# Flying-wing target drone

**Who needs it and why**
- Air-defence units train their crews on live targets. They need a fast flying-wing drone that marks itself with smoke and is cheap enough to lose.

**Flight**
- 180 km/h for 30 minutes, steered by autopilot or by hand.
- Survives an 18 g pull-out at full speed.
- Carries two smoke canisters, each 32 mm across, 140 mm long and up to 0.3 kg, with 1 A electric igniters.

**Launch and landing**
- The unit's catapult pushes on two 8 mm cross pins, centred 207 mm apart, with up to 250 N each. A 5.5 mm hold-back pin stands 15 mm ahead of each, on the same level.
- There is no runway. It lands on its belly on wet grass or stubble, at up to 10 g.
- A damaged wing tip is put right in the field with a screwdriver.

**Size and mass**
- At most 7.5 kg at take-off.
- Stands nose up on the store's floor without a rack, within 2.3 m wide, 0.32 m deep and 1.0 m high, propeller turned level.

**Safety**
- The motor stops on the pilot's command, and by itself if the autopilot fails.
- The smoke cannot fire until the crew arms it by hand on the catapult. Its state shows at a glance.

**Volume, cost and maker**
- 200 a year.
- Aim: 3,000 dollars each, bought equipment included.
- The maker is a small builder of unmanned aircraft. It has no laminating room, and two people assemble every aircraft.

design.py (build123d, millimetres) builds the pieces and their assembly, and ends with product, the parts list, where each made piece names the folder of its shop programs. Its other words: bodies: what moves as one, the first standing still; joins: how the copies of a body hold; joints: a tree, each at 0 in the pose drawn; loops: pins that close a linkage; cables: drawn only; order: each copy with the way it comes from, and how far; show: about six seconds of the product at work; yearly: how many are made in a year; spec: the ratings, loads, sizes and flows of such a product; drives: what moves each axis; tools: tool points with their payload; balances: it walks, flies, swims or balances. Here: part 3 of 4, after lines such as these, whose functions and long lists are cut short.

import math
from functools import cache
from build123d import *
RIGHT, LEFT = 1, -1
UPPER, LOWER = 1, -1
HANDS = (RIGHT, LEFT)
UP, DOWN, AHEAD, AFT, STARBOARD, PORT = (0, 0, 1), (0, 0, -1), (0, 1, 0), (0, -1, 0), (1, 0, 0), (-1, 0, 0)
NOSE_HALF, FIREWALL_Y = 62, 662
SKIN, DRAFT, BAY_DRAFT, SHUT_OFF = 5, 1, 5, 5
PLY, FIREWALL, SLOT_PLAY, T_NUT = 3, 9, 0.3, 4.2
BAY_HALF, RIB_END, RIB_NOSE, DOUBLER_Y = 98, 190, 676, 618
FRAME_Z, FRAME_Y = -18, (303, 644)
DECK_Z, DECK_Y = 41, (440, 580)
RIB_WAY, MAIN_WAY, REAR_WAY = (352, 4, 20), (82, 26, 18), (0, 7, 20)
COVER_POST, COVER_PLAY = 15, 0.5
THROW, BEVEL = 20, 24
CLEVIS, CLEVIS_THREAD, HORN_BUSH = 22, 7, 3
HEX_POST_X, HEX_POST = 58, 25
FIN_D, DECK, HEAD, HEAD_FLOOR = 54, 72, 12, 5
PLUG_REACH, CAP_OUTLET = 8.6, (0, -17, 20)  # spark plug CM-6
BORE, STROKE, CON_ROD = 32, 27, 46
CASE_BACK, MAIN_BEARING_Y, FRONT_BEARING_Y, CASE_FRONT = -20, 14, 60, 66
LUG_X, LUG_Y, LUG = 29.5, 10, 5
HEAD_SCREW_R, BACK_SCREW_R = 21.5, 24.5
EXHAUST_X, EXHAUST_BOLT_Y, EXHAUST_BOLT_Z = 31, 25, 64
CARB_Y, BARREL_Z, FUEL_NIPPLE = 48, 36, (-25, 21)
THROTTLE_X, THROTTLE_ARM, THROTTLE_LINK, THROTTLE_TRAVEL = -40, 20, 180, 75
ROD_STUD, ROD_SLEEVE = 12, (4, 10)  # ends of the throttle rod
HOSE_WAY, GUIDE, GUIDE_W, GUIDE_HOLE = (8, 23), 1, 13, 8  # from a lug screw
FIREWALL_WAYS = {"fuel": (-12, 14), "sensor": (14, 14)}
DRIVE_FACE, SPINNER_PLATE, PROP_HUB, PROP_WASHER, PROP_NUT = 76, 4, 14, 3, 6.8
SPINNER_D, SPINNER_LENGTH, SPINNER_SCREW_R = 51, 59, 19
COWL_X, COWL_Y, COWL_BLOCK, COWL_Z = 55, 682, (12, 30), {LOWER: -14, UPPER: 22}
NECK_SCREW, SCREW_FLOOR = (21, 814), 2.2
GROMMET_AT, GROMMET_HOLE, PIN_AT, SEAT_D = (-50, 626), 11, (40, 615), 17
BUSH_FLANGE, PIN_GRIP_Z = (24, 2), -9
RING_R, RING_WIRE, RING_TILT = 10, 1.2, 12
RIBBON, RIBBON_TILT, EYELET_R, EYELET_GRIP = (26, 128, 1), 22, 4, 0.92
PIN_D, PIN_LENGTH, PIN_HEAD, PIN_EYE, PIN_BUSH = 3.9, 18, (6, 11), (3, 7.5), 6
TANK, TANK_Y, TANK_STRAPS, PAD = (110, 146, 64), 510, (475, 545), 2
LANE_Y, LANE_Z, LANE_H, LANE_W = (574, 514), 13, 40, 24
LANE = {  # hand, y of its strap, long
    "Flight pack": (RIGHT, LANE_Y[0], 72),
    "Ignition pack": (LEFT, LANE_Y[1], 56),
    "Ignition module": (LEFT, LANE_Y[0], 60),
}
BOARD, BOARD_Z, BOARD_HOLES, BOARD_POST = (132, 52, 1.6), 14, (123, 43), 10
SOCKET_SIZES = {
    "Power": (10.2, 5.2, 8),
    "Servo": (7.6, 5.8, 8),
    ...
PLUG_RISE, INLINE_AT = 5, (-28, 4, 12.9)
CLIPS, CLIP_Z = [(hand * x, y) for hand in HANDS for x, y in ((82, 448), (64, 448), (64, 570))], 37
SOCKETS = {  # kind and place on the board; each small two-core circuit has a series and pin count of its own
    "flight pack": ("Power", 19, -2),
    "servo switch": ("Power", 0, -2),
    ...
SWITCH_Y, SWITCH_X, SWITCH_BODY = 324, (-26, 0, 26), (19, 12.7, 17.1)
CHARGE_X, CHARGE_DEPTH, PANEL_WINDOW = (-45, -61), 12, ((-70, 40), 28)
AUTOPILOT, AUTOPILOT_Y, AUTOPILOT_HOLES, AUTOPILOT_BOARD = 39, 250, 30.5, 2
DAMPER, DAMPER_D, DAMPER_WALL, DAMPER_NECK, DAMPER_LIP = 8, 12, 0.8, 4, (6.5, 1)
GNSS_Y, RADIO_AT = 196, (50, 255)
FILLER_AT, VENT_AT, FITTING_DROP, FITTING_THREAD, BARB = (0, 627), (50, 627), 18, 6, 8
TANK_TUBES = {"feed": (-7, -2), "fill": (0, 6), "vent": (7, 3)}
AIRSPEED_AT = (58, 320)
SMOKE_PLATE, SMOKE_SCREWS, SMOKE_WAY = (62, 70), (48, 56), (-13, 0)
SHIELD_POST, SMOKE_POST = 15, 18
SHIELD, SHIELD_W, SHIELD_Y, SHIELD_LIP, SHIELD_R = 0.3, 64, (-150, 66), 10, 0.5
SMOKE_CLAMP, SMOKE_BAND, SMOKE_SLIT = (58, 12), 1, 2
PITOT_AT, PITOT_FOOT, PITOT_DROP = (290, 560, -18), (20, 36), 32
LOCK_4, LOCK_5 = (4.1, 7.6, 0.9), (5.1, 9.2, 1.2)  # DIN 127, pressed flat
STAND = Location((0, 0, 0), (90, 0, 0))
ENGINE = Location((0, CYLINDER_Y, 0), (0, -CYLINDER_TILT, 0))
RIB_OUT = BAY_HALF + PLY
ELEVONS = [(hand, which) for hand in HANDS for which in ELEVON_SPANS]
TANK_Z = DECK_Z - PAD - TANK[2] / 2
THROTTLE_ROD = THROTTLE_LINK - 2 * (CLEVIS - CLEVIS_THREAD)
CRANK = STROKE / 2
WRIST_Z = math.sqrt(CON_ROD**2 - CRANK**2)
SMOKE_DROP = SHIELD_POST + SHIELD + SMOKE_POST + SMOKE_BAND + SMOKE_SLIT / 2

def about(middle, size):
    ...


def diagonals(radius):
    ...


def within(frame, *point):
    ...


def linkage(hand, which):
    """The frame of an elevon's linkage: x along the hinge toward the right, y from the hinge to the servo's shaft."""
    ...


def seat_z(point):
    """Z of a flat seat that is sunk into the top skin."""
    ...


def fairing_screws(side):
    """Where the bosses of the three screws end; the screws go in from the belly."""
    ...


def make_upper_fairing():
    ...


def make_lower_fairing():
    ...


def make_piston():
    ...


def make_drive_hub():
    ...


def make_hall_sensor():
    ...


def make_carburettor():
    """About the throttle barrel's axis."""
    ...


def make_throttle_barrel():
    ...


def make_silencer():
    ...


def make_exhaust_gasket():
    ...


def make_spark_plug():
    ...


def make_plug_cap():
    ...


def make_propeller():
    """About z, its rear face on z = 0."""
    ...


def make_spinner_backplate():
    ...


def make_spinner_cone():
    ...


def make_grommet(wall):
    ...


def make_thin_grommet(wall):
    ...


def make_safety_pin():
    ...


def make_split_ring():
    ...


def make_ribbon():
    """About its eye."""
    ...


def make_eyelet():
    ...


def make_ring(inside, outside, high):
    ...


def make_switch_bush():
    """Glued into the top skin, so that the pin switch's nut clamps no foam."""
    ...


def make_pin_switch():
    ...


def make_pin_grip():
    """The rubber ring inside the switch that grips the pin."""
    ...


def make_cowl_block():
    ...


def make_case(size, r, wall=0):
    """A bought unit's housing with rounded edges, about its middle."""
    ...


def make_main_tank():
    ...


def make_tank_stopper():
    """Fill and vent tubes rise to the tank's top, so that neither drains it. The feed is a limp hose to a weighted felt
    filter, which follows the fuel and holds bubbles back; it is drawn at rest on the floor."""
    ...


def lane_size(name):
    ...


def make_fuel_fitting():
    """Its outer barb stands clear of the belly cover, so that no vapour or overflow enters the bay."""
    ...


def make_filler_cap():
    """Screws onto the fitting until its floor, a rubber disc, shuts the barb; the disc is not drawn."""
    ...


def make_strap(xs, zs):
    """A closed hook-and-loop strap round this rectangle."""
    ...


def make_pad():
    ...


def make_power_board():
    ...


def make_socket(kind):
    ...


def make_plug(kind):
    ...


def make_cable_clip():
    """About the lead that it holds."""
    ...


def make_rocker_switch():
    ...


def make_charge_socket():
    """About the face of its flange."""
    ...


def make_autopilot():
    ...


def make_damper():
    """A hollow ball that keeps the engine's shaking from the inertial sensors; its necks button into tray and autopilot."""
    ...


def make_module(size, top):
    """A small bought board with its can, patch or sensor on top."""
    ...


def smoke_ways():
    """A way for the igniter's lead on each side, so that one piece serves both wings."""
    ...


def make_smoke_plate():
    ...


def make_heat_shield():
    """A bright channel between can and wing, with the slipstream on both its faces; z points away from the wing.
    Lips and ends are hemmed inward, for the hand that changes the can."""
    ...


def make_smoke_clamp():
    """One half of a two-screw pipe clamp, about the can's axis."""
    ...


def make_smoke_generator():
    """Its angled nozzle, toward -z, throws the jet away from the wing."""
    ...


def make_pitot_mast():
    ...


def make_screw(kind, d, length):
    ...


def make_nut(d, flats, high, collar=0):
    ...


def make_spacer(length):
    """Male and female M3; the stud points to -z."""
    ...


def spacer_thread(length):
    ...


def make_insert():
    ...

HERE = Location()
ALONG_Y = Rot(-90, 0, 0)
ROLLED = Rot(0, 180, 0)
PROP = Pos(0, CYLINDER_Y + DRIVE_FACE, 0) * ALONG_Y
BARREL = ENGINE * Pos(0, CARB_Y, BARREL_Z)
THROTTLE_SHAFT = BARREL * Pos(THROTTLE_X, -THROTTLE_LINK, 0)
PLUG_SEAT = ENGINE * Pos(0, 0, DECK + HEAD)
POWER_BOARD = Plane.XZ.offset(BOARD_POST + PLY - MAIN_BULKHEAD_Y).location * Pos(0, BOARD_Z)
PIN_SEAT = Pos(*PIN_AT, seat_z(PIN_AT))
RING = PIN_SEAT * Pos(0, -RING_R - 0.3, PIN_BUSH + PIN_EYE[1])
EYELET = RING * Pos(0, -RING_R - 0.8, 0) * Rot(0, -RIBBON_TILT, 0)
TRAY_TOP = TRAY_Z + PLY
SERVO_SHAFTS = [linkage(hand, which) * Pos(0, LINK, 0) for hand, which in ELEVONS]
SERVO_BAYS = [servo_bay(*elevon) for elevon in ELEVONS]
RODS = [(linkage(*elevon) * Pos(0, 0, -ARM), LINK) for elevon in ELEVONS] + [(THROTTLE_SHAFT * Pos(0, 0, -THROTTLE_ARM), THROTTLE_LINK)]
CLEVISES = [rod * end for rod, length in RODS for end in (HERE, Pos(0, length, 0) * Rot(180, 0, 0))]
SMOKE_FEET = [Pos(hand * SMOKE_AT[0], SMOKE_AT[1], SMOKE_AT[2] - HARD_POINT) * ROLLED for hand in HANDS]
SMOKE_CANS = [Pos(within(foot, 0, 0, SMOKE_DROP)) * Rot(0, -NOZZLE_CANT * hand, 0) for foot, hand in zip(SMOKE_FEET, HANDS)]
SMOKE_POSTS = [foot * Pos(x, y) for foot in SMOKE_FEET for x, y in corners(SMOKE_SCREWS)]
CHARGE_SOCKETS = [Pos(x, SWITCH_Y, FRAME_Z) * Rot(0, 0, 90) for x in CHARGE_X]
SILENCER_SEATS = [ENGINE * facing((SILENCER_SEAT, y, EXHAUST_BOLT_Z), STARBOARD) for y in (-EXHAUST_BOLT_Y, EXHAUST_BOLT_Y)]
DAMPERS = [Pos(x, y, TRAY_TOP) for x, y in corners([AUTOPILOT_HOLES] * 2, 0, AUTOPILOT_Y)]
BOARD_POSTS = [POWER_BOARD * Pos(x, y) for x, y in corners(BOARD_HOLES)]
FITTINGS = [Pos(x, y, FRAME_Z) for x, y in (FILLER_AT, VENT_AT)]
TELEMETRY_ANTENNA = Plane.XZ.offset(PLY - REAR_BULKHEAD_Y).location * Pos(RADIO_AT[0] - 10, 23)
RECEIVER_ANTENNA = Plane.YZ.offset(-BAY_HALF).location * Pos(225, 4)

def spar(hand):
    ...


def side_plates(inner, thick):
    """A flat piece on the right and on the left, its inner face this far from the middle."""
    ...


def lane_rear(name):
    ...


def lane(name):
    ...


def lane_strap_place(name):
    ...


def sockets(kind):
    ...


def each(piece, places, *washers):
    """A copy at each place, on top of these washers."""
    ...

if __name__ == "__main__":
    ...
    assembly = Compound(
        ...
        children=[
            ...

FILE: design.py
            STAND * ENGINE * Pos(0, 0, WRIST_Z) * make_piston(),  # Piston-1
            STAND * ENGINE * Pos(0, 0, WRIST_Z + 8.5) * make_ring(BORE - 2.6, BORE - 0.04, 1.2),  # Piston ring-1
            STAND * ENGINE * Pos(0, -14, WRIST_Z) * ALONG_Y * make_ring(5, 8, 28),  # Wrist pin-1
            STAND * ENGINE * make_drive_hub(),  # Drive hub-1
            STAND * ENGINE * make_hall_sensor(),  # Hall sensor-1
            STAND * BARREL * make_carburettor(),  # Carburettor-1
            STAND * BARREL * make_throttle_barrel(),  # Throttle barrel-1
            STAND * PLUG_SEAT * make_spark_plug(),  # Spark plug-1
            STAND * PLUG_SEAT * make_plug_cap(),  # Plug cap-1
            STAND * ENGINE * make_exhaust_gasket(),  # Exhaust gasket-1
            STAND * ENGINE * make_silencer(),  # Silencer-1
            *each(make_ring(*LOCK_4), SILENCER_SEATS),  # Silencer lock washer
            *each(make_screw("ISO4762", 4, 35), SILENCER_SEATS, LOCK_4),  # Silencer bolt
            STAND * PROP * make_spinner_backplate(),  # Spinner backplate-1
            STAND * PROP * Pos(0, 0, SPINNER_PLATE) * make_propeller(),  # Propeller-1
            STAND * PROP * Pos(0, 0, SPINNER_PLATE + PROP_HUB) * make_ring(8.1, 26, PROP_WASHER),  # Propeller washer-1
            STAND * PROP * Pos(0, 0, SPINNER_PLATE + PROP_HUB + PROP_WASHER) * make_nut(8, 13, PROP_NUT),  # Propeller nut-1
            STAND * PROP * Pos(0, 0, SPINNER_PLATE + PROP_HUB + PROP_WASHER + PROP_NUT) * make_nut(8, 13, 4),  # Propeller jam nut-1
            STAND * PROP * Pos(0, 0, SPINNER_PLATE) * make_spinner_cone(),  # Spinner cone-1
            *each(make_screw("ISO7045", 3, 12), [PROP * Pos(0, y, SPINNER_PLATE + 12) for y in (-SPINNER_SCREW_R, SPINNER_SCREW_R)]),  # Spinner screw
            STAND * make_upper_fairing(),  # Upper fairing-1
            STAND * make_lower_fairing(),  # Lower fairing-1
            *each(make_cowl_block(), [Pos(hand * COWL_X, FIREWALL_Y, 0) for hand in HANDS]),  # Cowl block
            *each(make_insert(), [Pos(*boss) * ROLLED for boss in fairing_screws(UPPER)]),  # Fairing insert
            *each(make_screw("ISO4762", 3, 45), [Pos(x, y, z - SCREW_FLOOR) * ROLLED for x, y, z in fairing_screws(LOWER)[:2]]),  # Fairing screw
            STAND * Pos(*NECK_SCREW, -SCREW_FLOOR) * ROLLED * make_screw("ISO4762", 3, 8),  # Neck screw-1
            STAND * Pos(*GROMMET_AT, seat_z(GROMMET_AT)) * make_grommet(SKIN),  # Grommet-1
            STAND * PIN_SEAT * make_switch_bush(),  # Switch bush-1
            STAND * PIN_SEAT * make_pin_switch(),  # Pin switch-1
            STAND * PIN_SEAT * Pos(0, 0, PIN_GRIP_Z) * make_pin_grip(),  # Pin grip-1
            STAND * PIN_SEAT * make_nut(8, 13, 4),  # Pin switch nut-1
            STAND * PIN_SEAT * Pos(0, 0, PIN_BUSH) * make_safety_pin(),  # Safety pin-1
            STAND * RING * Rot(0, RING_TILT, 0) * make_split_ring(),  # Split ring-1
            STAND * EYELET * make_eyelet(),  # Eyelet-1
            STAND * EYELET * Pos(0, 0, -RIBBON[2] / 2) * make_ribbon(),  # Ribbon-1
            STAND * Pos(0, TANK_Y, TANK_Z) * make_main_tank(),  # Main tank-1
            STAND * Pos(0, TANK_Y, TANK_Z) * make_tank_stopper(),  # Tank stopper-1
            *each(make_cable_clip(), [Pos(x, y, CLIP_Z) for x, y in CLIPS]),  # Cable clip
            *each(make_strap(about(0, TANK[0]), (TANK_Z - TANK[2] / 2, DECK_Z + PLY)), [Pos(0, y, 0) for y in TANK_STRAPS]),  # Tank strap
            *each(make_pad(), [Pos(0, y, DECK_Z - PAD) for y in TANK_STRAPS]),  # Pad
            *each(make_pad(), [place * Pos(y, LANE_Z) for place, rib in zip(side_plates(BAY_HALF - PAD, PAD), HANDS) for hand, y, *_ in LANE.values() if hand == rib]),  # Pad
            STAND * FITTINGS[0] * make_fuel_fitting(),  # Fuel fitting-1
            STAND * FITTINGS[1] * make_fuel_fitting(),  # Vent fitting-1
            *each(make_nut(6, 10, 3.2), [fitting * Pos(0, 0, PLY) for fitting in FITTINGS]),  # Fitting nut
            STAND * FITTINGS[0] * Pos(0, 0, -FITTING_DROP) * make_filler_cap(),  # Filler cap-1
            STAND * lane("Flight pack") * make_case(lane_size("Flight pack"), 3),  # Flight pack-1
            STAND * lane("Ignition pack") * make_case(lane_size("Ignition pack"), 3),  # Ignition pack-1
            STAND * lane("Ignition module") * make_case(lane_size("Ignition module"), 2),  # Ignition module-1
            *each(make_strap((BAY_HALF - PAD - LANE_W, RIB_OUT), about(0, LANE_H)), [lane_strap_place(name) for name in LANE]),  # Pack strap
            STAND * POWER_BOARD * make_power_board(),  # Power board-1
            *each(make_spacer(BOARD_POST), [hole * Pos(0, 0, -BOARD_POST) for hole in BOARD_POSTS]),  # Board spacer
            *each(make_screw("ISO4762", 3, 6), [hole * Pos(0, 0, BOARD[2]) for hole in BOARD_POSTS]),  # Board screw
            *each(make_socket("Power"), sockets("Power")),  # Power socket
            *each(make_plug("Power"), sockets("Power")),  # Power plug
            *each(make_socket("Servo"), sockets("Servo")),  # Servo socket
            *each(make_plug("Servo"), sockets("Servo")),  # Servo plug
            *each(make_socket("Lead"), sockets("Lead")),  # Lead socket
            *each(make_plug("Lead"), sockets("Lead")),  # Lead plug
            *each(make_socket("Autopilot"), sockets("Autopilot")),  # Autopilot socket
            *each(make_plug("Autopilot"), sockets("Autopilot")),  # Autopilot plug
            *each(make_socket("XH3"), sockets("XH3")),  # XH3 socket
            *each(make_plug("XH3"), sockets("XH3")),  # XH3 plug
            *each(make_socket("XH4"), sockets("XH4")),  # XH4 socket
            *each(make_plug("XH4"), sockets("XH4")),  # XH4 plug
            *each(make_socket("PH2"), sockets("PH2")),  # PH2 socket
            *each(make_plug("PH2"), sockets("PH2")),  # PH2 plug
            *each(make_socket("PH3"), sockets("PH3")),  # PH3 socket
            *each(make_plug("PH3"), sockets("PH3")),  # PH3 plug
            *each(make_socket("PH4"), sockets("PH4")),  # PH4 socket
            *each(make_plug("PH4"), sockets("PH4")),  # PH4 plug
            *each(make_socket("VH2"), sockets("VH2")),  # VH2 socket
            *each(make_plug("VH2"), sockets("VH2")),  # VH2 plug
            *each(make_rocker_switch(), [Pos(x, SWITCH_Y, FRAME_Z) * ROLLED for x in SWITCH_X]),  # Switch
            *each(make_charge_socket(), CHARGE_SOCKETS),  # Charge socket
            *each(make_nut(8, 13, 4), [socket * Pos(0, 0, PLY) for socket in CHARGE_SOCKETS]),  # Charge socket nut
            *each(make_damper(), DAMPERS),  # Damper
            STAND * Pos(0, AUTOPILOT_Y, TRAY_TOP + DAMPER) * make_autopilot(),  # Autopilot-1
            STAND * Pos(0, GNSS_Y, TRAY_TOP) * make_module((28, 28, 6), (25, 25, 4)),  # Satellite receiver-1
            STAND * Pos(*RADIO_AT, TRAY_TOP) * make_module((24, 40, 6), (18, 24, 3)),  # Telemetry radio-1
            STAND * Pos(-RADIO_AT[0], RADIO_AT[1], TRAY_TOP) * make_module((24, 30, 6), (14, 14, 2)),  # Pilot receiver-1
            STAND * TELEMETRY_ANTENNA * make_module((100, 10, 0.8), (8, 6, 2)),  # Telemetry antenna-1
            STAND * RECEIVER_ANTENNA * make_module((50, 10, 0.8), (8, 6, 2)),  # Receiver antenna-1
            STAND * Pos(*AIRSPEED_AT, FRAME_Z + PLY) * make_module((20, 20, 3), (14, 18, 9)),  # Airspeed sensor-1

            STAND * Pos(*PITOT_AT) * make_pitot_mast(),  # Pitot mast-1
            STAND * Pos(*PITOT_AT) * Pos(0, 4, -PITOT_DROP) * ALONG_Y * make_ring(3, 4, 65),  # Pitot tube-1
            *each(make_smoke_plate(), [foot * ROLLED for foot in SMOKE_FEET]),  # Smoke plate
            *each(make_spacer(SHIELD_POST), SMOKE_POSTS),  # Shield post
            *each(make_heat_shield(), [foot * Pos(0, 0, SHIELD_POST) for foot in SMOKE_FEET]),  # Heat shield
            *each(make_thin_grommet(SHIELD), [foot * Pos(*way, SHIELD_POST + SHIELD) for foot, way in zip(SMOKE_FEET, smoke_ways()[::-1])]),  # Shield grommet
            *each(make_spacer(SMOKE_POST), [place * Pos(0, 0, SHIELD_POST + SHIELD) for place in SMOKE_POSTS]),  # Smoke post
            *each(make_smoke_clamp(), [foot * Pos(0, y, SMOKE_DROP) * turn for foot in SMOKE_FEET for turn in (ROLLED, HERE) for y in about(0, SMOKE_SCREWS[1])]),  # Smoke clamp
            *each(make_screw("ISO4762", 3, 10), [place * Pos(0, 0, SMOKE_DROP + SMOKE_SLIT / 2 + SMOKE_BAND) for place in SMOKE_POSTS]),  # Clamp screw
            *each(make_smoke_generator(), SMOKE_CANS),  # Smoke generator
        ]
    )


# ---------------------------------------------------------------- the product


def shown(vector):
    """A point or direction of the aircraft, as it stands."""
    x, y, z = Vector(vector)
    return [x, -z, y]


def toward(frame, way):
    return within(frame, *way) - frame.position


def copies(name, count, lot=0):
    return [f"{name}-{lot * count + k + 1}" for k in range(count)]


def put(names, way=UP, travel=30):
    return {"put": [names] if isinstance(names, str) else names, "from": shown(way), "travel": travel}


def steer(names, *moves):
    return {"put": [names] if isinstance(names, str) else names, "path": [shown(move) for move in moves]}


def group(name, first, *steps):
    return {"group": name, "steps": [{"put": [first] if isinstance(first, str) else first}, *steps]}


def thread(d, pitch, a, b, male=False):
    return {"male": male, "d": d, "pitch": pitch, "from": list(a), "to": list(b)}


def unit(name, finish, material, grams, *threads, **more):
    return {"bought": name, "finish": finish, "material": material, "grams": grams, **({"threads": list(threads)} if threads else {}), **more}


def spacer(length, finish, material, grams):
    ends = thread(3, 0.5, (0, 0, 0), (0, 0, -5), True), thread(3, 0.5, (0, 0, length), (0, 0, length - spacer_thread(length)))
    return unit(f"hexagon spacer M3 x {length}, male and female, {finish}", finish, material, grams, *ends)


def hinge(name, on, frame, axis, **more):
    return {"name": name, "type": "hinge", "on": on, "moves": name, "at": shown(frame.position), "axis": shown(toward(frame, axis)), **more}


def loop(a, b, frame, axis):
    return {"between": [a, b], "at": shown(frame.position), "axis": shown(toward(frame, axis))}


def lead(kind, *points):
    """The cores of a lead, side by side, along straight runs with a bend at each corner."""
    d, *colours = kind
    radius, points = d * (BEND + (len(colours) - 1) / 2), [Vector(p) for p in points]
    ways = [(b - a).normalized() for a, b in zip(points, points[1:])]
    aside = ways[0].cross(Vector(UP if abs(ways[0].Z) < 0.9 else AHEAD)).normalized()
    run = [(points[0], ways[0], aside)]
    for corner, before, after in zip(points[1:], ways, ways[1:]):
        angle = before.get_angle(after)
        reach = max(radius * math.tan(math.radians(angle / 2)), 1)
        run.append((corner - before * reach, before, aside))
        aside = aside.rotate(Axis((0, 0, 0), before.cross(after)), angle)
        run.append((corner + after * reach, after, aside))
    run.append((points[-1], ways[-1], aside))
    shifts = [d * (k - (len(colours) - 1) / 2) for k in range(len(colours))]
    return [{"d": d, "finish": colour, "through": [["airframe", shown(point + aside * shift), shown(way)] for point, way, aside in run]} for colour, shift in zip(colours, shifts)]


def from_board(name, y):
    """A lead's first run, from its plug on the power board aft to this Y."""
    kind, u, v = SOCKETS[name]
    plug = within(POWER_BOARD, u, v, BOARD[2] + SOCKET_SIZES[kind][2] + PLUG_RISE)
    return plug, Vector(plug.X, y, plug.Z)


def at_tank(name, y):
    """A hose's first run, from its tube in the stopper forward to this Y."""
    x, z = TANK_TUBES[name]
    return (x, TANK_Y + TANK[1] / 2 + 10 + BARB, TANK_Z + z), (x, y, TANK_Z + z)


def by_engine(*points):
    return [within(ENGINE, *point) for point in points]


BEND = 3.2  # least radius of a cable, in diameters
SIDE_NAMES = {RIGHT: "right", LEFT: "left"}
WHITE, ORANGE, BLACK, GREY, RED = "#f2f2f0 plastic", "#f0640f plastic", "black plastic", "#8b8d92 paint", "#e5260f paint"
ALLOY, STEEL, NYLON = "aluminium 6061-T6", "alloy steel 42CrMo4", "PA6-GF30"
MINUS, PLUS, SIGNAL, HOSE = "black rubber", "#b81c14 plastic", "#d98a1c plastic", "#b9bcc0 rubber"
SPARK_LEAD, HARNESS, COAX, FUEL_HOSE, AIR_HOSE = (4.5, MINUS), (4, MINUS), (1.2, MINUS), (5, HOSE), (4, HOSE)  # diameter, and each core's colour
HEAVY_PAIR, PAIR, SERVO_LEAD, DATA_LEAD = (2.4, PLUS, MINUS), (1.5, PLUS, MINUS), (1.3, SIGNAL, PLUS, MINUS), (0.9, SIGNAL, PLUS, MINUS)
BUS_LEAD, GNSS_LEAD = (0.9, PLUS, SIGNAL, SIGNAL, MINUS), (0.7, PLUS, *[SIGNAL] * 4, MINUS)  # I2C or a serial line; both
CHARGE_LEAD = (1.3, PLUS, SIGNAL, MINUS)  # with the tap between the cells
MOTOR = "two-stroke petrol motor 22 cm3, 2.0 kW at 9500 rpm, with pumped carburettor and Hall sensor"
SERVO = "standard servo 6.6 V, 2.0 N m, 0.13 s/60 deg, 3.8 A stall, metal gears 300:1, two ball bearings"
MINI_SERVO = "mini servo 6.6 V, 0.45 N m, 0.15 s/60 deg, 0.7 A stall, metal gears"
ROD_END = "clevis M3 with 2 mm press-in pin"
FUEL_TANK = "petrol tank 0.9 l with stopper and weighted felt filter"
PIN_SWITCH = "pull-pin safety switch 3 A, closed when the pin is out"
CONNECTORS = {
    "Power": "XT30 connector pair 15 A, 30 A peak",
    "Servo": "keyed 3-pin connector pair 2.54 mm 4 A",
    "Lead": "JST XH 2-pin connector pair 3 A",
    "Autopilot": "JST XH 11-pin connector pair 3 A",
    **{f"XH{pins}": f"JST XH {pins}-pin connector pair 3 A" for pins in (3, 4)},
    **{f"PH{pins}": f"JST PH {pins}-pin connector pair 2 A" for pins in (2, 3, 4)},
    "VH2": "JST VH 2-pin connector pair 10 A",
}
SOCKET_COUNT = {kind: len(sockets(kind)) for kind in CONNECTORS}
SPLINE_THREAD = thread(3, 0.5, (-0.5, 0, 0), (-7, 0, 0))

MADE = {
    # Shells and elevons are bead foam (EPO) of 0.15 g/cm3 under white polyester film, fin cores rigid foam sheet, pads neoprene sponge
    **{f"{level} shell {side}": ("foam", WHITE) for level in ("Upper", "Lower") for side in SIDE_NAMES.values()},
    **{f"{which} elevon {side}": ("foam", WHITE) for which in ("Inner", "Outer") for side in SIDE_NAMES.values()},
    **dict.fromkeys(("Spar web", "Bay rib", "Main bulkhead", "Rear bulkhead", "Hatch frame", "Tank deck", "Avionics tray", "Servo frame", "Servo post", "Smoke plate", "Fin bush", "Rib doubler", "Pack stop"), ("plywood", "plywood")),
    **dict.fromkeys(("Joiner shoe", "Inner horn", "Outer horn", "Throttle bracket", "Pitot mast", "Switch bush", "Skid"), ("PA12", WHITE)),
    "Spar cap": ("spruce", "spruce"),
    "Tip rib": ("plywood", "white paint"),
    "Servo holder": ("plywood", "white paint"),
    "Belly cover": ("plywood", "white paint"),
    "Heat shield": ("stainless steel 304", "stainless steel"),
    "Hose guide": ("stainless steel 304", "stainless steel"),
    "Belly strip": ("PP", BLACK),
    "Fin": ("foam", WHITE),
    "Fin anchor": (ALLOY, "aluminium"),
    "Firewall": ("plywood", "black paint"),
    "Cowl block": ("beech", "black paint"),
    "Hexagonal hatch": ("ASA", BLACK),
    "Upper fairing": ("PA6", ORANGE),
    "Lower fairing": ("PA6", ORANGE),
    "Launch hook": ("aluminium 7075-T6", "aluminium"),
    "Engine beam": (ALLOY, "black anodised"),
    "Safety pin": ("stainless steel 303", "stainless steel"),
    "Ribbon": ("fabric", "#d8243c plastic"),
    "Pad": ("foam", "black rubber"),
    "Power board": ("FR4", "#1c6b34 plastic"),
}
STANDARD = {  # metal threads with no lock washer or locknut are set with threadlocker, which is not drawn
    "Fin washer": "ISO7089 M4",
    "Cover screw": "ISO7045 M3x8",
    "Strip screw": "ISO10642 M3x10",
    "Strip nut": "ISO10511 M3",
    "Post screw": "ISO7045 M3x8",
    "Hook screw": "ISO4762 M4x20",
    "Skid screw": "ISO7045 M4x10",
    "Hook washer": "ISO7089 M4",
    "Holder screw": "TAPPING 2.2x6.5",
    "Servo screw": "TAPPING 2.2x9.5",
    "Arm screw": "ISO7045 M3x6",
    "Clevis nut": "ISO4032 M3",
    "Pushrod": "ROD M3x120",
    "Throttle servo screw": "TAPPING 2.2x6.5",
    "Bracket screw": "TAPPING 2.9x9.5",
    "Beam bolt": "ISO4762 M5x20",
    "Engine screw": "ISO4762 M4x16",
    "Case screw": "ISO4762 M3x10",
    "Propeller nut": "ISO4032 M8",
    "Propeller jam nut": "ISO4035 M8",
    "Spinner screw": "ISO7045 M3x12",
    "Fairing insert": "INSERT M3x6",
    "Fairing screw": "ISO4762 M3x45",
    "Neck screw": "ISO4762 M3x8",
    "Pin switch nut": "ISO4035 M8x0.75",
    "Fitting nut": "ISO4035 M6",
    "Charge socket nut": "ISO4035 M8x1",
    "Board screw": "ISO4762 M3x6",
    "Clamp screw": "ISO4762 M3x10",
}
ENGINE_PARTS = {
    "Crankcase": unit(
        MOTOR, GREY, "aluminium A380", 245,
        *[thread(3, 0.5, (x, y, DECK), (x, y, DECK - 6)) for x, y in diagonals(HEAD_SCREW_R)],
        *[thread(3, 0.5, (x, CASE_BACK, z), (x, CASE_BACK + 9, z)) for x, z in diagonals(BACK_SCREW_R)],
        *[thread(4, 0.7, (EXHAUST_X, y, EXHAUST_BOLT_Z), (EXHAUST_X - 10, y, EXHAUST_BOLT_Z)) for y in (-EXHAUST_BOLT_Y, EXHAUST_BOLT_Y)],
    ),
    "Cylinder head": unit(MOTOR, "#a4a6ab paint", ALLOY, 45, thread(10, 1, (0, 0, HEAD), (0, 0, HEAD - PLUG_REACH))),
    "Engine backplate": unit(MOTOR, GREY, "aluminium A380", 35),
    "Crankshaft": unit(MOTOR, "steel", STEEL, 125, thread(8, 1.25, (0, DRIVE_FACE + 14, 0), (0, DRIVE_FACE + 32, 0), True)),
    "Main bearing outer": unit(MOTOR, "steel", "bearing steel 100Cr6", 11),
    "Main bearing inner": unit(MOTOR, "steel", "bearing steel 100Cr6", 5),
    "Front bearing outer": unit(MOTOR, "steel", "bearing steel 100Cr6", 7),
    "Front bearing inner": unit(MOTOR, "steel", "bearing steel 100Cr6", 3),
    "Connecting rod": unit(MOTOR, "aluminium", "aluminium 7075-T6", 6),
    "Piston": unit(MOTOR, "aluminium", "aluminium A356", 28),
    "Piston ring": unit(MOTOR, "blackened steel", "cast iron", 1),
    "Wrist pin": unit(MOTOR, "steel", STEEL, 7),
    "Drive hub": unit(MOTOR, "aluminium", ALLOY, 20),
    "Hall sensor": unit(MOTOR, BLACK, NYLON, 3),
    "Carburettor": unit(MOTOR, "#3c3e44 paint", "aluminium A380", 42),
    "Throttle barrel": unit(MOTOR, "steel", STEEL, 20),
}
BOUGHT = {
    **ENGINE_PARTS,
    "Hatch screw": {"bought": "ISO10642 M3x12", "finish": "blackened steel"},
    "Silencer bolt": {"bought": "ISO4762 M4x35", "finish": "blackened steel"},
    "Fin screw": unit("nylon pan head screw M4 x 16", WHITE, "PA6", 0.4, thread(4, 0.7, (0, 0, 0), (0, 0, -16), True)),  # it breaks before the wing's tip does
    **{f"{place} lock washer": unit("lock washer DIN 127 M4", "zinc steel", "spring steel", 0.2) for place in ("Hook", "Engine", "Silencer")},
    "Beam lock washer": unit("lock washer DIN 127 M5", "zinc steel", "spring steel", 0.4),
    "Beam washer": unit("washer NF E 25-514 M, 5.3 x 12 x 1", "zinc steel", "steel DC01", 0.7),
    "Switch": unit("sealed snap-in rocker switch 21 x 15, 12 V 20 A", BLACK, "PA6", 4),
    "Charge socket": unit("sealed M8 panel socket, 3 pins, 4 A", "chrome", "brass C360", 5, thread(8, 1, (0, 0, 0), (0, 0, CHARGE_DEPTH - 2), True)),
    "Spark plug": unit("spark plug CM-6, M10 x 1", "steel", STEEL, 14, thread(10, 1, (0, 0, 0), (0, 0, -PLUG_REACH), True)),
    "Plug cap": unit("shielded spark plug cap CM-6, screwed onto its lead", "stainless steel", "silicone", 14),
    "Exhaust gasket": unit("exhaust gasket for 22 cm3 engine", "copper", "copper", 3),
    "Silencer": unit("side box silencer for 22 cm3 engine", "#a9a6b4 paint", ALLOY, 120),
    "Propeller": unit("propeller 16 x 14 inch, two blades", "#3a3a3e plastic", NYLON, 60),
    "Propeller washer": unit("propeller washer 8 x 26 x 3", "aluminium", ALLOY, 4),
    "Spinner backplate": unit("spinner backplate 2 inch", ORANGE, NYLON, 11, *[thread(3, 0.5, (0, y, SPINNER_PLATE + 6), (0, y, 1)) for y in (-SPINNER_SCREW_R, SPINNER_SCREW_R)]),
    "Spinner cone": unit("spinner cone 2 inch", ORANGE, "PA6", 15),
    "Joiner": unit("carbon tube 25 x 23 x 800", BLACK, "carbon fibre", 93),
    "T-nut": unit("pronged T-nut M3", "zinc steel", "steel DC01", 0.8, thread(3, 0.5, (0, 0, 1), (0, 0, -2.8))),
    "Hatch post": unit("hexagon spacer M3 x 25", "aluminium", ALLOY, 1.4, thread(3, 0.5, (0, 0, 0), (0, 0, HEX_POST))),
    "Cover post": spacer(COVER_POST, "aluminium", ALLOY, 1),
    "Board spacer": spacer(BOARD_POST, "aluminium", ALLOY, 0.7),
    "Shield post": spacer(SHIELD_POST, "stainless steel", "stainless steel 303", 2.9),
    "Smoke post": spacer(SMOKE_POST, "stainless steel", "stainless steel 303", 3.5),
    "Smoke clamp": unit("half of a two-screw pipe clamp 32 mm, band 12 x 1", "stainless steel", "stainless steel 304", 7),
    "Inner hinge tape": unit("glass-reinforced hinge tape, doubled, 20 x 437", WHITE, "PET", 4, flexible=True),
    "Outer hinge tape": unit("glass-reinforced hinge tape, doubled, 20 x 391", WHITE, "PET", 4, flexible=True),
    "Elevon servo": unit(SERVO, BLACK, NYLON, 58),
    "Elevon servo shaft": unit(SERVO, "steel", STEEL, 2, SPLINE_THREAD),
    "Servo arm": unit("servo arm 25T, 32 mm", "aluminium", ALLOY, 3),
    "Throttle servo": unit(MINI_SERVO, BLACK, NYLON, 18),
    "Throttle servo shaft": unit(MINI_SERVO, "steel", STEEL, 2, SPLINE_THREAD),
    "Throttle arm": unit("servo arm 25T, 20 mm", BLACK, NYLON, 1),
    "Throttle rod": unit(  # its nylon clevises keep ignition noise from the servo
        f"carbon pushrod 3 x {THROTTLE_ROD} with bonded stainless M3 ends", BLACK, "carbon fibre", 3.3,
        *[thread(3, 0.5, (0, 0, z), (0, 0, z + ROD_STUD), True) for z in (-ROD_STUD, -THROTTLE_ROD)],
    ),
    "Clevis": unit(ROD_END, BLACK, NYLON, 1, thread(3, 0.5, (0, CLEVIS, 0), (0, 12, 0))),
    "Clevis pin": unit(ROD_END, "steel", STEEL, 0.2),
    "Horn bush": unit("brass horn bush 2.05 x 3 x 2.5", "brass", "brass C360", 0.1),
    "Grommet": unit("grommet 6 x 11 for a 5 mm wall", "black rubber", "rubber NBR", 1.5),
    "Firewall grommet": unit("grommet 6 x 11 for a 9 mm wall", "black rubber", "rubber FKM", 2),
    "Bulkhead grommet": unit("push-in grommet 14 x 18", "black rubber", "rubber NBR", 1),  # its petrol-proof sealant is not drawn
    "Guide grommet": unit("grommet 5 x 8 for a 1 mm wall", "black rubber", "rubber FKM", 0.4),  # a tie on the hose at each face is not drawn
    "Shield grommet": unit("grommet 5 x 8 for thin sheet", "black rubber", "silicone", 0.3),
    "Bay seal": unit("self-adhesive closed-cell NBR sponge strip 10 x 20", "black rubber", "foam", 5),
    "Cable clip": unit("self-adhesive cable clip 6 x 4", WHITE, "PA6", 0.3),
    **{f"Inline {half}": unit("keyed 3-pin in-line connector pair 2.54 mm 4 A", BLACK, "PA6", 0.6) for half in ("socket", "plug")},
    "Pin switch": unit(PIN_SWITCH, "chrome", "brass C360", 9, thread(8, 0.75, (0, 0, -2), (0, 0, PIN_BUSH), True)),
    "Pin grip": unit(PIN_SWITCH, "black rubber", "rubber NBR", 0.1),
    "Split ring": unit("split ring 20 mm", "chrome", "spring steel", 0.5),
    "Eyelet": unit("eyelet 6 mm", "chrome", "brass C260", 0.4),
    "Main tank": unit(FUEL_TANK, "#e6e2d2 plastic", "HDPE", 80),
    "Tank stopper": unit(FUEL_TANK, "brass", "brass C360", 28),
    "Fuel fitting": unit("bulkhead filler fitting M6, two barbs for 3 mm hose, threaded for a cap", "aluminium", ALLOY, 2, thread(6, 1, (0, 0, 0), (0, 0, 7), True), thread(6, 1, (0, 0, -FITTING_DROP), (0, 0, FITTING_THREAD + 2 - FITTING_DROP), True)),
    "Vent fitting": unit("bulkhead vent fitting M6, two barbs for 3 mm hose", "aluminium", ALLOY, 2, thread(6, 1, (0, 0, 0), (0, 0, 7), True)),
    "Filler cap": unit("fuel filler cap M6 with NBR disc", "aluminium", ALLOY, 2, thread(6, 1, (0, 0, FITTING_THREAD), (0, 0, -1.5))),
    "Tank strap": unit("hook-and-loop strap 16 x 400", BLACK, "fabric", 5),
    "Pack strap": unit("hook-and-loop strap 16 x 180", BLACK, "fabric", 2),
    "Flight pack": unit("LiFePO4 battery 2S 6.6 V 2500 mAh 25 A with protection and thermistor", "#2456a8 plastic", "PVC", 150),
    "Ignition pack": unit("LiFePO4 battery 2S 6.6 V 1600 mAh with protection and thermistor", "#2456a8 plastic", "PVC", 100),
    "Ignition module": unit("potted CDI ignition module 6.6 V 0.6 A with screened lead", "aluminium", ALLOY, 100),
    "Damper": unit("hollow rubber damping ball 12 x 8, 40 Shore A, for 4 mm holes", "#2b8fd0 plastic", "silicone", 0.4),
    "Autopilot": unit("autopilot 5 V 0.2 A with inertial sensors and barometer", BLACK, "ABS", 22),
    "Satellite receiver": unit("GNSS receiver with compass 5 V 0.05 A", "#c99a6a plastic", "FR4", 16),
    "Telemetry radio": unit("telemetry radio 868 MHz 5 V 0.1 A", "#44484e plastic", "FR4", 14),
    "Pilot receiver": unit("radio receiver 2.4 GHz 5 V 0.05 A", "#44484e plastic", "FR4", 7),
    "Telemetry antenna": unit("self-adhesive dipole antenna 868 MHz", BLACK, "FR4", 3),
    "Receiver antenna": unit("self-adhesive dipole antenna 2.4 GHz", BLACK, "FR4", 1.5),
    "Airspeed sensor": unit("differential pressure sensor 5 V, I2C", "#44484e plastic", "FR4", 4),
    "Smoke generator": unit("smoke generator 32 x 140 with angled nozzle and 1 A electric igniter", "aluminium", ALLOY, 130),
    "Pitot tube": unit("pitot tube 4 x 65", "aluminium", ALLOY, 1),
    **{f"{kind} {half}": unit(name, "#e8c020 plastic" if kind == "Power" else "#ece8dc plastic", "PA6", 0.6) for kind, name in CONNECTORS.items() for half in ("socket", "plug")},
}

pieces = {name: {"folder": name.lower().replace(" ", "_"), "material": material, "finish": finish} for name, (material, finish) in MADE.items()}
pieces |= {f"{face} fin face": {"folder": "fin_face", "material": "plywood", "finish": finish} for face, finish in (("Inner", RED), ("Outer", "white paint"))}
pieces |= {name: {"bought": size} for name, size in STANDARD.items()} | BOUGHT

bodies = {
    "airframe": [],
    "propeller": [f"{name}-1" for name in ("Crankshaft", "Main bearing inner", "Front bearing inner", "Drive hub", "Spinner backplate", "Propeller", "Propeller washer", "Propeller nut", "Propeller jam nut", "Spinner cone")] + copies("Spinner screw", 2),
    "connecting rod": ["Connecting rod-1"],
    "piston": ["Piston-1", "Piston ring-1", "Wrist pin-1"],
    "throttle": ["Throttle barrel-1"],
    "throttle rod": ["Throttle rod-1", *copies("Clevis", 2, 4), *copies("Clevis pin", 2, 4), *copies("Clevis nut", 2, 4)],
    "throttle servo": ["Throttle servo shaft-1", "Throttle arm-1", "Arm screw-5"],
    "safety pin": ["Safety pin-1", "Split ring-1", "Eyelet-1", "Ribbon-1"],
}
joints = [
    hinge("propeller", "airframe", PROP, UP),
    hinge("connecting rod", "propeller", ENGINE * Pos(CRANK, 0, 0), AHEAD),
    {"name": "piston", "type": "slide", "on": "airframe", "moves": "piston", "at": shown(within(ENGINE, 0, 0, WRIST_Z)), "axis": shown(toward(ENGINE, UP))},
    hinge("throttle", "airframe", BARREL, STARBOARD, range=list(about(0, THROTTLE_TRAVEL))),
    hinge("throttle rod", "throttle", CLEVISES[9], STARBOARD),
    hinge("throttle servo", "airframe", THROTTLE_SHAFT, STARBOARD),
    {"name": "safety pin", "type": "slide", "on": "airframe", "moves": "safety pin", "at": shown(PIN_SEAT.position), "axis": shown(UP), "range": [0, 40], "comes_out": True, "holds_by": ["Pin grip-1", "Safety pin-1"]},
]
loops = [loop("connecting rod", "piston", ENGINE * Pos(0, 0, WRIST_Z), AHEAD), loop("throttle rod", "throttle servo", CLEVISES[8], STARBOARD)]
drives = [  # each servo works its joint through a 1:1 link; peak is its stall torque; at 50 m/s an inner elevon asks 0.7 N m
    {"joint": "propeller", "by": ["Crankcase-1", "Crankshaft-1"], "rated": 2.0, "peak": 2.4, "speed": 60000},
    {"joint": "throttle", "by": ["Throttle servo-1", "Throttle servo shaft-1"], "rated": 0.18, "peak": 0.45, "speed": 400},
]

PANELS = ["Firewall-1", "Main bulkhead-1", "Rear bulkhead-1", "Hatch frame-1", "Tank deck-1", "Avionics tray-1"]
LANE_RIBS = ["Bay rib-1", "Bay rib-2", "Bay rib-2"]
glued = [
    *[(panel, rib) for panel in [*PANELS, "Joiner-1"] for rib in copies("Bay rib", 2)],
    *[(name, "Firewall-1") for name in copies("Cowl block", 2)],
    *zip(copies("Pad", 5), ["Tank deck-1"] * 2 + LANE_RIBS),
    *zip(copies("Pack stop", 3), LANE_RIBS),
    *[(name, "Main bulkhead-1") for name in copies("Bulkhead grommet", 2)],
    *[(doubler, panel) for doubler, rib in zip(copies("Rib doubler", 2), copies("Bay rib", 2)) for panel in (rib, "Firewall-1", "Hatch frame-1")],
    *[(name, "Hatch frame-1") for name in ("Firewall-1", "Main bulkhead-1", "Bay seal-1")],
    *[(f"{level} shell right-1", f"{level} shell left-1") for level in ("Upper", "Lower")],
    ("Pitot mast-1", "Lower shell right-1"),
    ("Pitot tube-1", "Pitot mast-1"),
    ("Switch bush-1", "Upper shell right-1"),
    # These stick with double-sided tape, and peel off when they are changed
    *[(f"{name}-1", "Avionics tray-1") for name in ("Satellite receiver", "Telemetry radio", "Pilot receiver")],
    *[(name, "Tank deck-1") for name in copies("Cable clip", len(CLIPS))],
    *zip(copies("Inline socket", 4), copies("Elevon servo", 4)),
    ("Telemetry antenna-1", "Rear bulkhead-1"),
    ("Receiver antenna-1", "Bay rib-2"),
    ("Airspeed sensor-1", "Hatch frame-1"),
]
pressed = [
    *zip(copies("T-nut", 18), ["Hatch frame-1"] * 6 + ["Main bulkhead-1"] * 4 + ["Smoke plate-1"] * 4 + ["Smoke plate-2"] * 4),  # held by prongs that are not drawn
    *[(name, "Upper fairing-1") for name in copies("Fairing insert", 3)],  # knurled, and melted in
    *zip(copies("Clevis pin", 10), copies("Clevis", 10)),
    ("Plug cap-1", "Spark plug-1"),  # its own spring clip also latches on the plug
]

strapped = [
    *[(strap, "Main tank-1", "Tank deck-1") for strap in copies("Tank strap", 2)],
    ("Pack strap-1", "Flight pack-1", "Bay rib-1"),
    ("Pack strap-2", "Ignition pack-1", "Bay rib-2"),
    ("Pack strap-3", "Ignition module-1", "Bay rib-2"),
]

across_engine, up_engine = toward(ENGINE, STARBOARD), toward(ENGINE, UP)
t_nuts = copies("T-nut", 18)
spar_steps, hook_steps, tip_steps, elevon_steps, payload_steps = [], [], [], [], []


def rod_group(name, rod, lot):
    along = toward(RODS[lot][0], AHEAD)
    return group(name, rod, *[put(copy, along * way, 20) for part in ("Clevis nut", "Clevis") for copy, way in zip(copies(part, 2, lot), (-1, 1))])


for k, hand in enumerate(HANDS):
    side, out, n = SIDE_NAMES[hand], Vector(hand, 0, 0), k + 1
    shells, caps = [f"Upper shell {side}-1", f"Lower shell {side}-1"], copies("Spar cap", 2, k)
    glued += [shells, *zip(caps, shells), *[(cap, f"Spar web-{n}") for cap in caps], (f"Smoke plate-{n}", shells[1]), (f"Joiner shoe-{n}", f"Spar web-{n}"), (f"Joiner shoe-{n}", "Joiner-1")]
    glued += [(name, shell) for shell in shells for name in (f"Bay rib-{n}", f"Tip rib-{n}", "Firewall-1", *copies("Fin anchor", 2, k))]
    glued += [(f"Bay rib-{n}", f"Spar web-{n}"), (f"Tip rib-{n}", f"Spar web-{n}"), ("Main bulkhead-1", shells[0])]
    faces, bushes = [f"Inner fin face-{n}", f"Outer fin face-{n}"], copies("Fin bush", 2, k)
    glued += [(name, face) for face in faces for name in (f"Fin-{n}", *bushes)]
    hook_steps.append([put(f"Rib doubler-{n}", -out), put(f"Launch hook-{n}", out), *[put(copies(f"Hook {part}", 4, k), -out) for part in ("washer", "lock washer", "screw")]])
    spar_steps += [
        put(f"Joiner shoe-{n}", out),
        group(f"{side} spar", f"Spar web-{n}", put(caps, AHEAD)),
        put(f"@{side} spar", toward(spar(hand), STARBOARD), 400),
    ]
    tip_steps += [
        put(f"Tip rib-{n}", out),
        group(f"{side} fin", faces[0], put(f"Fin-{n}", out), put(bushes, out), put(faces[1], out)),
        put(f"@{side} fin", out),
        *[put(copies(f"Fin {part}", 2, k), out) for part in ("washer", "screw")],
    ]
    payload_steps += [
        group(f"{side} hard point", f"Smoke plate-{n}", put(t_nuts[10 + 4 * k : 14 + 4 * k])),
        put(f"@{side} hard point", DOWN),
        put(copies("Shield post", 4, k), DOWN),
        group(f"{side} shield", f"Heat shield-{n}", put(f"Shield grommet-{n}")),
        put(f"@{side} shield", DOWN),
        put(copies("Smoke post", 4, k), DOWN),
        put(copies("Smoke clamp", 2, 2 * k), DOWN),
        put(f"Smoke generator-{n}", DOWN),
        put(copies("Smoke clamp", 2, 2 * k + 1), DOWN),
        put(copies("Clamp screw", 4, k), DOWN),
        put(f"Skid-{n}", DOWN),
        put(copies("Skid screw", 2, k), out, 15),
    ]

for k, (hand, which) in enumerate(ELEVONS):
    side, n, frame = SIDE_NAMES[hand], k + 1, linkage(hand, which)
    name, across, inward = f"{side} {which}", toward(frame, STARBOARD), toward(SERVO_BAYS[k], UP)
    elevon = f"{which.title()} elevon {side}-1"
    horn, tape = (f"{which.title()} {part}-{HANDS.index(hand) + 1}" for part in ("horn", "hinge tape"))
    bodies[f"{name} elevon"] = [elevon, horn, f"Horn bush-{n}"]
    bodies[f"{name} rod"] = [f"Pushrod-{n}", *copies("Clevis", 2, k), *copies("Clevis pin", 2, k), *copies("Clevis nut", 2, k)]
    bodies[f"{name} servo"] = [f"Elevon servo shaft-{n}", f"Servo arm-{n}", f"Arm screw-{n}"]
    joints += [
        hinge(f"{name} elevon", "airframe", frame, STARBOARD, range=[-THROW, THROW], flexes=tape),
        hinge(f"{name} rod", f"{name} elevon", CLEVISES[2 * k], STARBOARD),
        hinge(f"{name} servo", "airframe", SERVO_SHAFTS[k], STARBOARD),
    ]
    loops.append(loop(f"{name} rod", f"{name} servo", CLEVISES[2 * k + 1], STARBOARD))
    drives.append({"joint": f"{name} elevon", "by": [f"Elevon servo-{n}", f"Elevon servo shaft-{n}"], "rated": 0.85, "peak": 2.0, "speed": 460})
    glued += [(horn, elevon), (f"Horn bush-{n}", horn), (tape, elevon), (tape, f"Upper shell {side}-1"), (f"Servo frame-{n}", f"Lower shell {side}-1")]
    glued += [(copy, f"Servo holder-{n}") for copy in copies("Servo post", 2, k)]
    elevon_steps += [
        group(f"{name} elevon", elevon, put(horn, toward(frame, DOWN)), put(f"Horn bush-{n}", across), put(tape, (0, 1, 0.5))),
        put(f"@{name} elevon", AFT, 120),
        put(f"Servo frame-{n}", -inward),
        group(
            f"{name} servo",
            f"Servo holder-{n}",
            put(copies("Servo post", 2, k), inward),
            put([f"Elevon servo-{n}", f"Elevon servo shaft-{n}"], inward),
            put(copies("Servo screw", 4, k), across * hand),
            put([f"Inline socket-{n}", f"Inline plug-{n}"], inward),
            steer(f"Servo arm-{n}", across * hand * 4.5, toward(frame, UP) * 50),
            put(f"Arm screw-{n}", across * hand),
        ),
        put(f"@{name} servo", -inward, 40),
        put(copies("Holder screw", 4, k), -inward),
        rod_group(f"{name} rod", f"Pushrod-{n}", k),
        put(f"@{name} rod", toward(frame, DOWN)),
        put(copies("Clevis pin", 2, k), -across, 10),
    ]

order = [
    # centre box, with the equipment that is fixed to its panels
    {"put": ["Bay rib-1"]},
    *hook_steps[0],
    group(
        "firewall",
        "Firewall-1",
        put(copies("Engine beam", 2) + copies("Cowl block", 2) + copies("Firewall grommet", 2), AHEAD),
        *[put(copies(f"Beam {part}", 4), AFT) for part in ("washer", "lock washer", "bolt")],
    ),
    group(
        "hatch frame",
        "Hatch frame-1",
        put([*copies("Charge socket", 2), "Fuel fitting-1", "Vent fitting-1"], DOWN),
        put(copies("Charge socket nut", 2) + copies("Fitting nut", 2)),
        put([*t_nuts[:6], "Airspeed sensor-1"]),
        put([*copies("Switch", 3), *copies("Cover post", 6), "Bay seal-1"], DOWN),
        put("@firewall", AHEAD),
    ),
    put("@hatch frame", PORT),
    rod_group("throttle rod", "Throttle rod-1", 4),
    group(
        "throttle drive",
        "Throttle bracket-1",
        put(["Throttle servo-1", "Throttle servo shaft-1"], -across_engine, 40),
        put(copies("Throttle servo screw", 2), -across_engine),
        put("Throttle arm-1", -across_engine),
        put("Arm screw-5", -across_engine),
        put("@throttle rod", AHEAD),
        put("Clevis pin-9", -across_engine),
    ),
    steer("@throttle drive", (0, -165, 0), (0, 0, 80)),
    put(copies("Bracket screw", 2), DOWN),
    group("power board", "Power board-1", *[put([f"{kind} socket-{k + 1}", f"{kind} plug-{k + 1}"], AFT) for kind, count in SOCKET_COUNT.items() for k in range(count)]),
    group("main bulkhead", "Main bulkhead-1", put(t_nuts[6:10] + copies("Bulkhead grommet", 2), AHEAD), put(copies("Board spacer", 4), AFT), put("@power board", AFT), put(copies("Board screw", 4), AFT)),
    put("@main bulkhead", PORT),
    group("rear bulkhead", "Rear bulkhead-1", put("Telemetry antenna-1", AFT)),
    put("@rear bulkhead", PORT),
    group("tray", "Avionics tray-1", put(copies("Damper", 4) + copies("Hatch post", 2)), put(copies("Post screw", 2), DOWN), put(["Telemetry radio-1", "Pilot receiver-1"])),
    put("@tray", PORT),
    group("tank deck", "Tank deck-1", put(copies("Pad", 2) + copies("Cable clip", len(CLIPS)), DOWN)),
    put("@tank deck", PORT),
    put(["Pad-3", "Pack stop-1"], PORT),
    group("left rib", "Bay rib-2", put(["Pack stop-2", "Pack stop-3"], STARBOARD), put(["Pad-4", "Pad-5", "Receiver antenna-1"], STARBOARD), *hook_steps[1]),
    put("@left rib", PORT),
    # the straps are threaded while both faces of ribs and deck are open, and stay there when a pack or the tank is changed
    *[steer(f"{name}-1", (-hand * 22, 0, 0), (0, LANE_Y[1] - y - 4, 0), (0, 0, -90)) for name, (hand, y, _) in reversed(LANE.items())],
    {"put": copies("Pack strap", 3), "in_place": "threaded"},
    put(["Main tank-1", "Tank stopper-1"], DOWN, 90),
    {"put": copies("Tank strap", 2), "in_place": "threaded"},
    # spars and shells
    put("Joiner-1", STARBOARD, 520),
    *spar_steps,
    put("Lower shell right-1", DOWN, 80),
    put("Lower shell left-1", DOWN, 80),
    # the pitot hose and the wing's leads are laid in the open lower shells
    put("Pitot mast-1", DOWN),
    put(copies("Fin anchor", 4)),
    group("right top", "Upper shell right-1", put("Switch bush-1", DOWN, 70), put(["Pin switch-1", "Pin grip-1"], DOWN, 70), put("Pin switch nut-1")),
    put("@right top", UP, 80),
    group("left top", "Upper shell left-1", put("Grommet-1")),
    put("@left top", UP, 80),
    *elevon_steps,
    # engine
    group("engine", [f"{name}-1" for name in ENGINE_PARTS], put(copies("Case screw", 4), up_engine), put(copies("Case screw", 4, 1), AFT)),
    put("@engine", up_engine, 60),
    *[group(f"hose guide {n}", f"Hose guide-{n}", put(f"Guide grommet-{n}", AHEAD)) for n in (1, 2)],
    *[steer(f"@hose guide {n}", (0, way * 12, 0), up_engine * 90) for n, way in ((1, 1), (2, -1))],
    *[put(copies(f"Engine {part}", 2, k), up_engine, travel) for part in ("lock washer", "screw") for k, travel in enumerate((100, 25))],
    put("Spark plug-1", up_engine),
    put("Clevis pin-10", -across_engine),
    # avionics, through the top hatch
    put(["Autopilot-1", "Satellite receiver-1"], UP, 60),
    # nose, fins, covers and payload
    group("upper fairing", "Upper fairing-1", put(copies("Fairing insert", 3), DOWN)),
    put("@upper fairing", UP, 130),
    put("Lower fairing-1", DOWN, 60),
    put([*copies("Fairing screw", 2), "Neck screw-1"], DOWN, 60),
    put("Plug cap-1", up_engine),
    put("Exhaust gasket-1", across_engine),
    put("Silencer-1", across_engine, 60),
    *[put(copies(f"Silencer {part}", 2), across_engine, 50) for part in ("lock washer", "bolt")],
    *[put(f"{name}-1", AHEAD, 60) for name in ("Spinner backplate", "Propeller", "Propeller washer", "Propeller nut", "Propeller jam nut", "Spinner cone")],
    put(copies("Spinner screw", 2), AHEAD, 60),
    *tip_steps,
    put("Hexagonal hatch-1"),
    put(copies("Hatch screw", 2)),
    put("Filler cap-1", DOWN),
    group("belly cover", "Belly cover-1", put("Belly strip-1", DOWN), put(copies("Strip screw", 3), DOWN), put(copies("Strip nut", 3))),
    put("@belly cover", DOWN),
    put(copies("Cover screw", 6), DOWN),
    put("Pitot tube-1", AHEAD),
    *payload_steps,
    put("Safety pin-1"),
    group("flag", "Ribbon-1", put("Eyelet-1", toward(EYELET, UP))),
    put("@flag"),
    {"put": ["Split ring-1"], "in_place": "opened"},
]

# Rails
#   6.6 V servos, 16 A with all five stalled: flight pack, XT30, 20 A fuse, servo switch; one three-core lead (0.5 mm2) to each servo.
#   5 V avionics, 0.45 A: flight pack, its own 1.5 A fuse, avionics switch, step-down converter that holds 5 V from 5.1 V in. It feeds the cut-off
#     relay's coil and, by the eleven-core harness, the autopilot, which feeds both radios, the satellite receiver and the airspeed sensor.
#     The harness also carries the pack's voltage to the autopilot, and five servo pulses, RUN and two FIRE signals from it.
#   6.6 V smoke, 1.3 A each: servo rail, 3 A fuse, safety pin switch, a 3.3 ohm resistor for each igniter. Nothing else hangs on it, so
#     the pin stays in while the engine is started and tuned, and is pulled last, on the catapult.
#   6.6 V ignition, 0.6 A, isolated: ignition pack, 2 A fuse, ignition switch, cut-off relay, ignition module; Hall sensor in, spark lead out.
#   Each pack is charged and balanced in place, through its socket beside the switches.
#   A two-core lead takes the end pins of its socket, so that a narrower plug, forced in, closes no circuit.
# Stop: the engine stops at the ignition switch, when the autopilot's RUN pulses cease, when the flight pack fails, or on the pilot
#   receiver's stop output, which has its own lead to the board.
way_y, way_z = RIB_WAY[:2]
fuel_x, fuel_z = FIREWALL_WAYS["fuel"]
sensor_x, sensor_z = FIREWALL_WAYS["sensor"]
module_face = PAD + LANE_W - BAY_HALF
terminal_z, charge_z, fitting_z = FRAME_Z + SWITCH_BODY[2], FRAME_Z + CHARGE_DEPTH, FRAME_Z + 7 + BARB
pass_x = MAIN_WAY[0]
leads = [
    # spark lead and Hall sensor
    lead(SPARK_LEAD, within(PLUG_SEAT, *CAP_OUTLET), within(PLUG_SEAT, 0, -60, CAP_OUTLET[2]), (*GROMMET_AT, 62), (*GROMMET_AT, 27), (-52, 596, 27), (module_face, 596, 27)),
    lead(DATA_LEAD, *by_engine((0, 57, -17), (0, 48, -17), (20, 40, -9), (25, 24, 16), (25, -30, 16), (sensor_x, -60, sensor_z), (sensor_x, -114, sensor_z)), (6, 630, 30), (4, 590, 34), (-56, 590, 34), (-62, 590, 18), (module_face, 590, 18)),
    # fuel: feed to the carburettor, fill and vent. Each hose goes over its barb and is wired on; drawn to the tip
    lead(
        FUEL_HOSE, *at_tank("feed", 608),
        *by_engine((fuel_x, -127, fuel_z), (fuel_x, -76, fuel_z), (-LUG_X, -38, HOSE_WAY[1]), (-LUG_X, 28, HOSE_WAY[1]), (-25, 69.5, 24), (-25, 69.5, BARREL_Z + FUEL_NIPPLE[1]), (FUEL_NIPPLE[0], CARB_Y + 5, BARREL_Z + FUEL_NIPPLE[1])),
    ),
    lead(FUEL_HOSE, *at_tank("fill", 604), (0, 609, 13.5), (*FILLER_AT, 13.5), (*FILLER_AT, fitting_z)),
    lead(FUEL_HOSE, *at_tank("vent", 614), (*VENT_AT, 16), (*VENT_AT, fitting_z)),
    # packs, ignition, safety pin and throttle servo
    lead(HEAVY_PAIR, *from_board("flight pack", 362), (66, 362, 22), (pass_x, 376, 26), (pass_x, 412, 26), (pass_x, 436, CLIP_Z), (pass_x, 515, CLIP_Z), (pass_x, 534, 27), (pass_x, lane_rear("Flight pack"), 27)),
    lead(PAIR, *from_board("safety pin", 368), (pass_x, 368, 30), (pass_x, 412, 30), (64, 436, CLIP_Z), (64, 595, CLIP_Z), (PIN_AT[0] + 5, PIN_AT[1] - 5, 35)),
    lead(PAIR, *from_board("ignition pack", 368), (-pass_x, 368, 25), (-pass_x, lane_rear("Ignition pack"), 25)),
    lead(PAIR, *from_board("ignition", 364), (-pass_x, 364, 30), (-pass_x, 420, 30), (-pass_x, 436, CLIP_Z), (-pass_x, 546, CLIP_Z), (-pass_x, 556, LANE_Z + LANE_H / 2)),
    lead(SERVO_LEAD, *from_board("throttle", 368), (-30, 356, 22), (-78, 356, 27), (-78, 415, 27), (-64, 436, CLIP_Z), (-64, 581, CLIP_Z), (-64, 583, 10), (-64, 598, 10), (-42, 602, 19), within(THROTTLE_SHAFT, 26, -18, 0), within(THROTTLE_SHAFT, 26, -6, 0)),
    # charging
    lead(CHARGE_LEAD, (pass_x, lane_rear("Flight pack"), 22), (pass_x, 392, 22), (pass_x + 4, 336, 18), (CHARGE_X[0] + 12, 336, 18), (CHARGE_X[0], SWITCH_Y, 8), (CHARGE_X[0], SWITCH_Y, charge_z)),
    lead(CHARGE_LEAD, (-pass_x, lane_rear("Ignition pack"), 22), (-pass_x, 345, 22), (CHARGE_X[1], SWITCH_Y, 8), (CHARGE_X[1], SWITCH_Y, charge_z)),
    # switches
    *[lead(kind, *from_board(f"{name} switch", SWITCH_Y), (x, SWITCH_Y, terminal_z)) for name, kind, x in zip(("ignition", "servo", "avionics"), (PAIR, HEAVY_PAIR, PAIR), SWITCH_X)],
    # avionics
    lead(HARNESS, *from_board("autopilot", 335), (0, 308, 11), (0, 282, 5), (0, AUTOPILOT_Y + AUTOPILOT / 2, 5)),
    lead(GNSS_LEAD, (0, AUTOPILOT_Y - AUTOPILOT / 2, 4), (0, AUTOPILOT_Y - 25, 4), (0, GNSS_Y + 19, -5), (0, GNSS_Y + 14, -5)),
    *[lead(kind, *[(hand * x, AUTOPILOT_Y, z) for x, z in ((AUTOPILOT / 2, 4), (24, 4), (RADIO_AT[0] - 16, -5), (RADIO_AT[0] - 12, -5))]) for hand, kind in zip(HANDS, (BUS_LEAD, DATA_LEAD))],
    lead(PAIR, *from_board("engine stop", 348), (-13, 334, 4), (-13, 311, 4), (-RADIO_AT[0], 311, 4), (-RADIO_AT[0], 294, 4), (-RADIO_AT[0], 280, -5), (-RADIO_AT[0], RADIO_AT[1] + 15, -5)),
    lead(COAX, (RADIO_AT[0], RADIO_AT[1] + 17, TRAY_TOP + 6), within(TELEMETRY_ANTENNA, 0, 0, 20), within(TELEMETRY_ANTENNA, 0, 0, 2.8)),
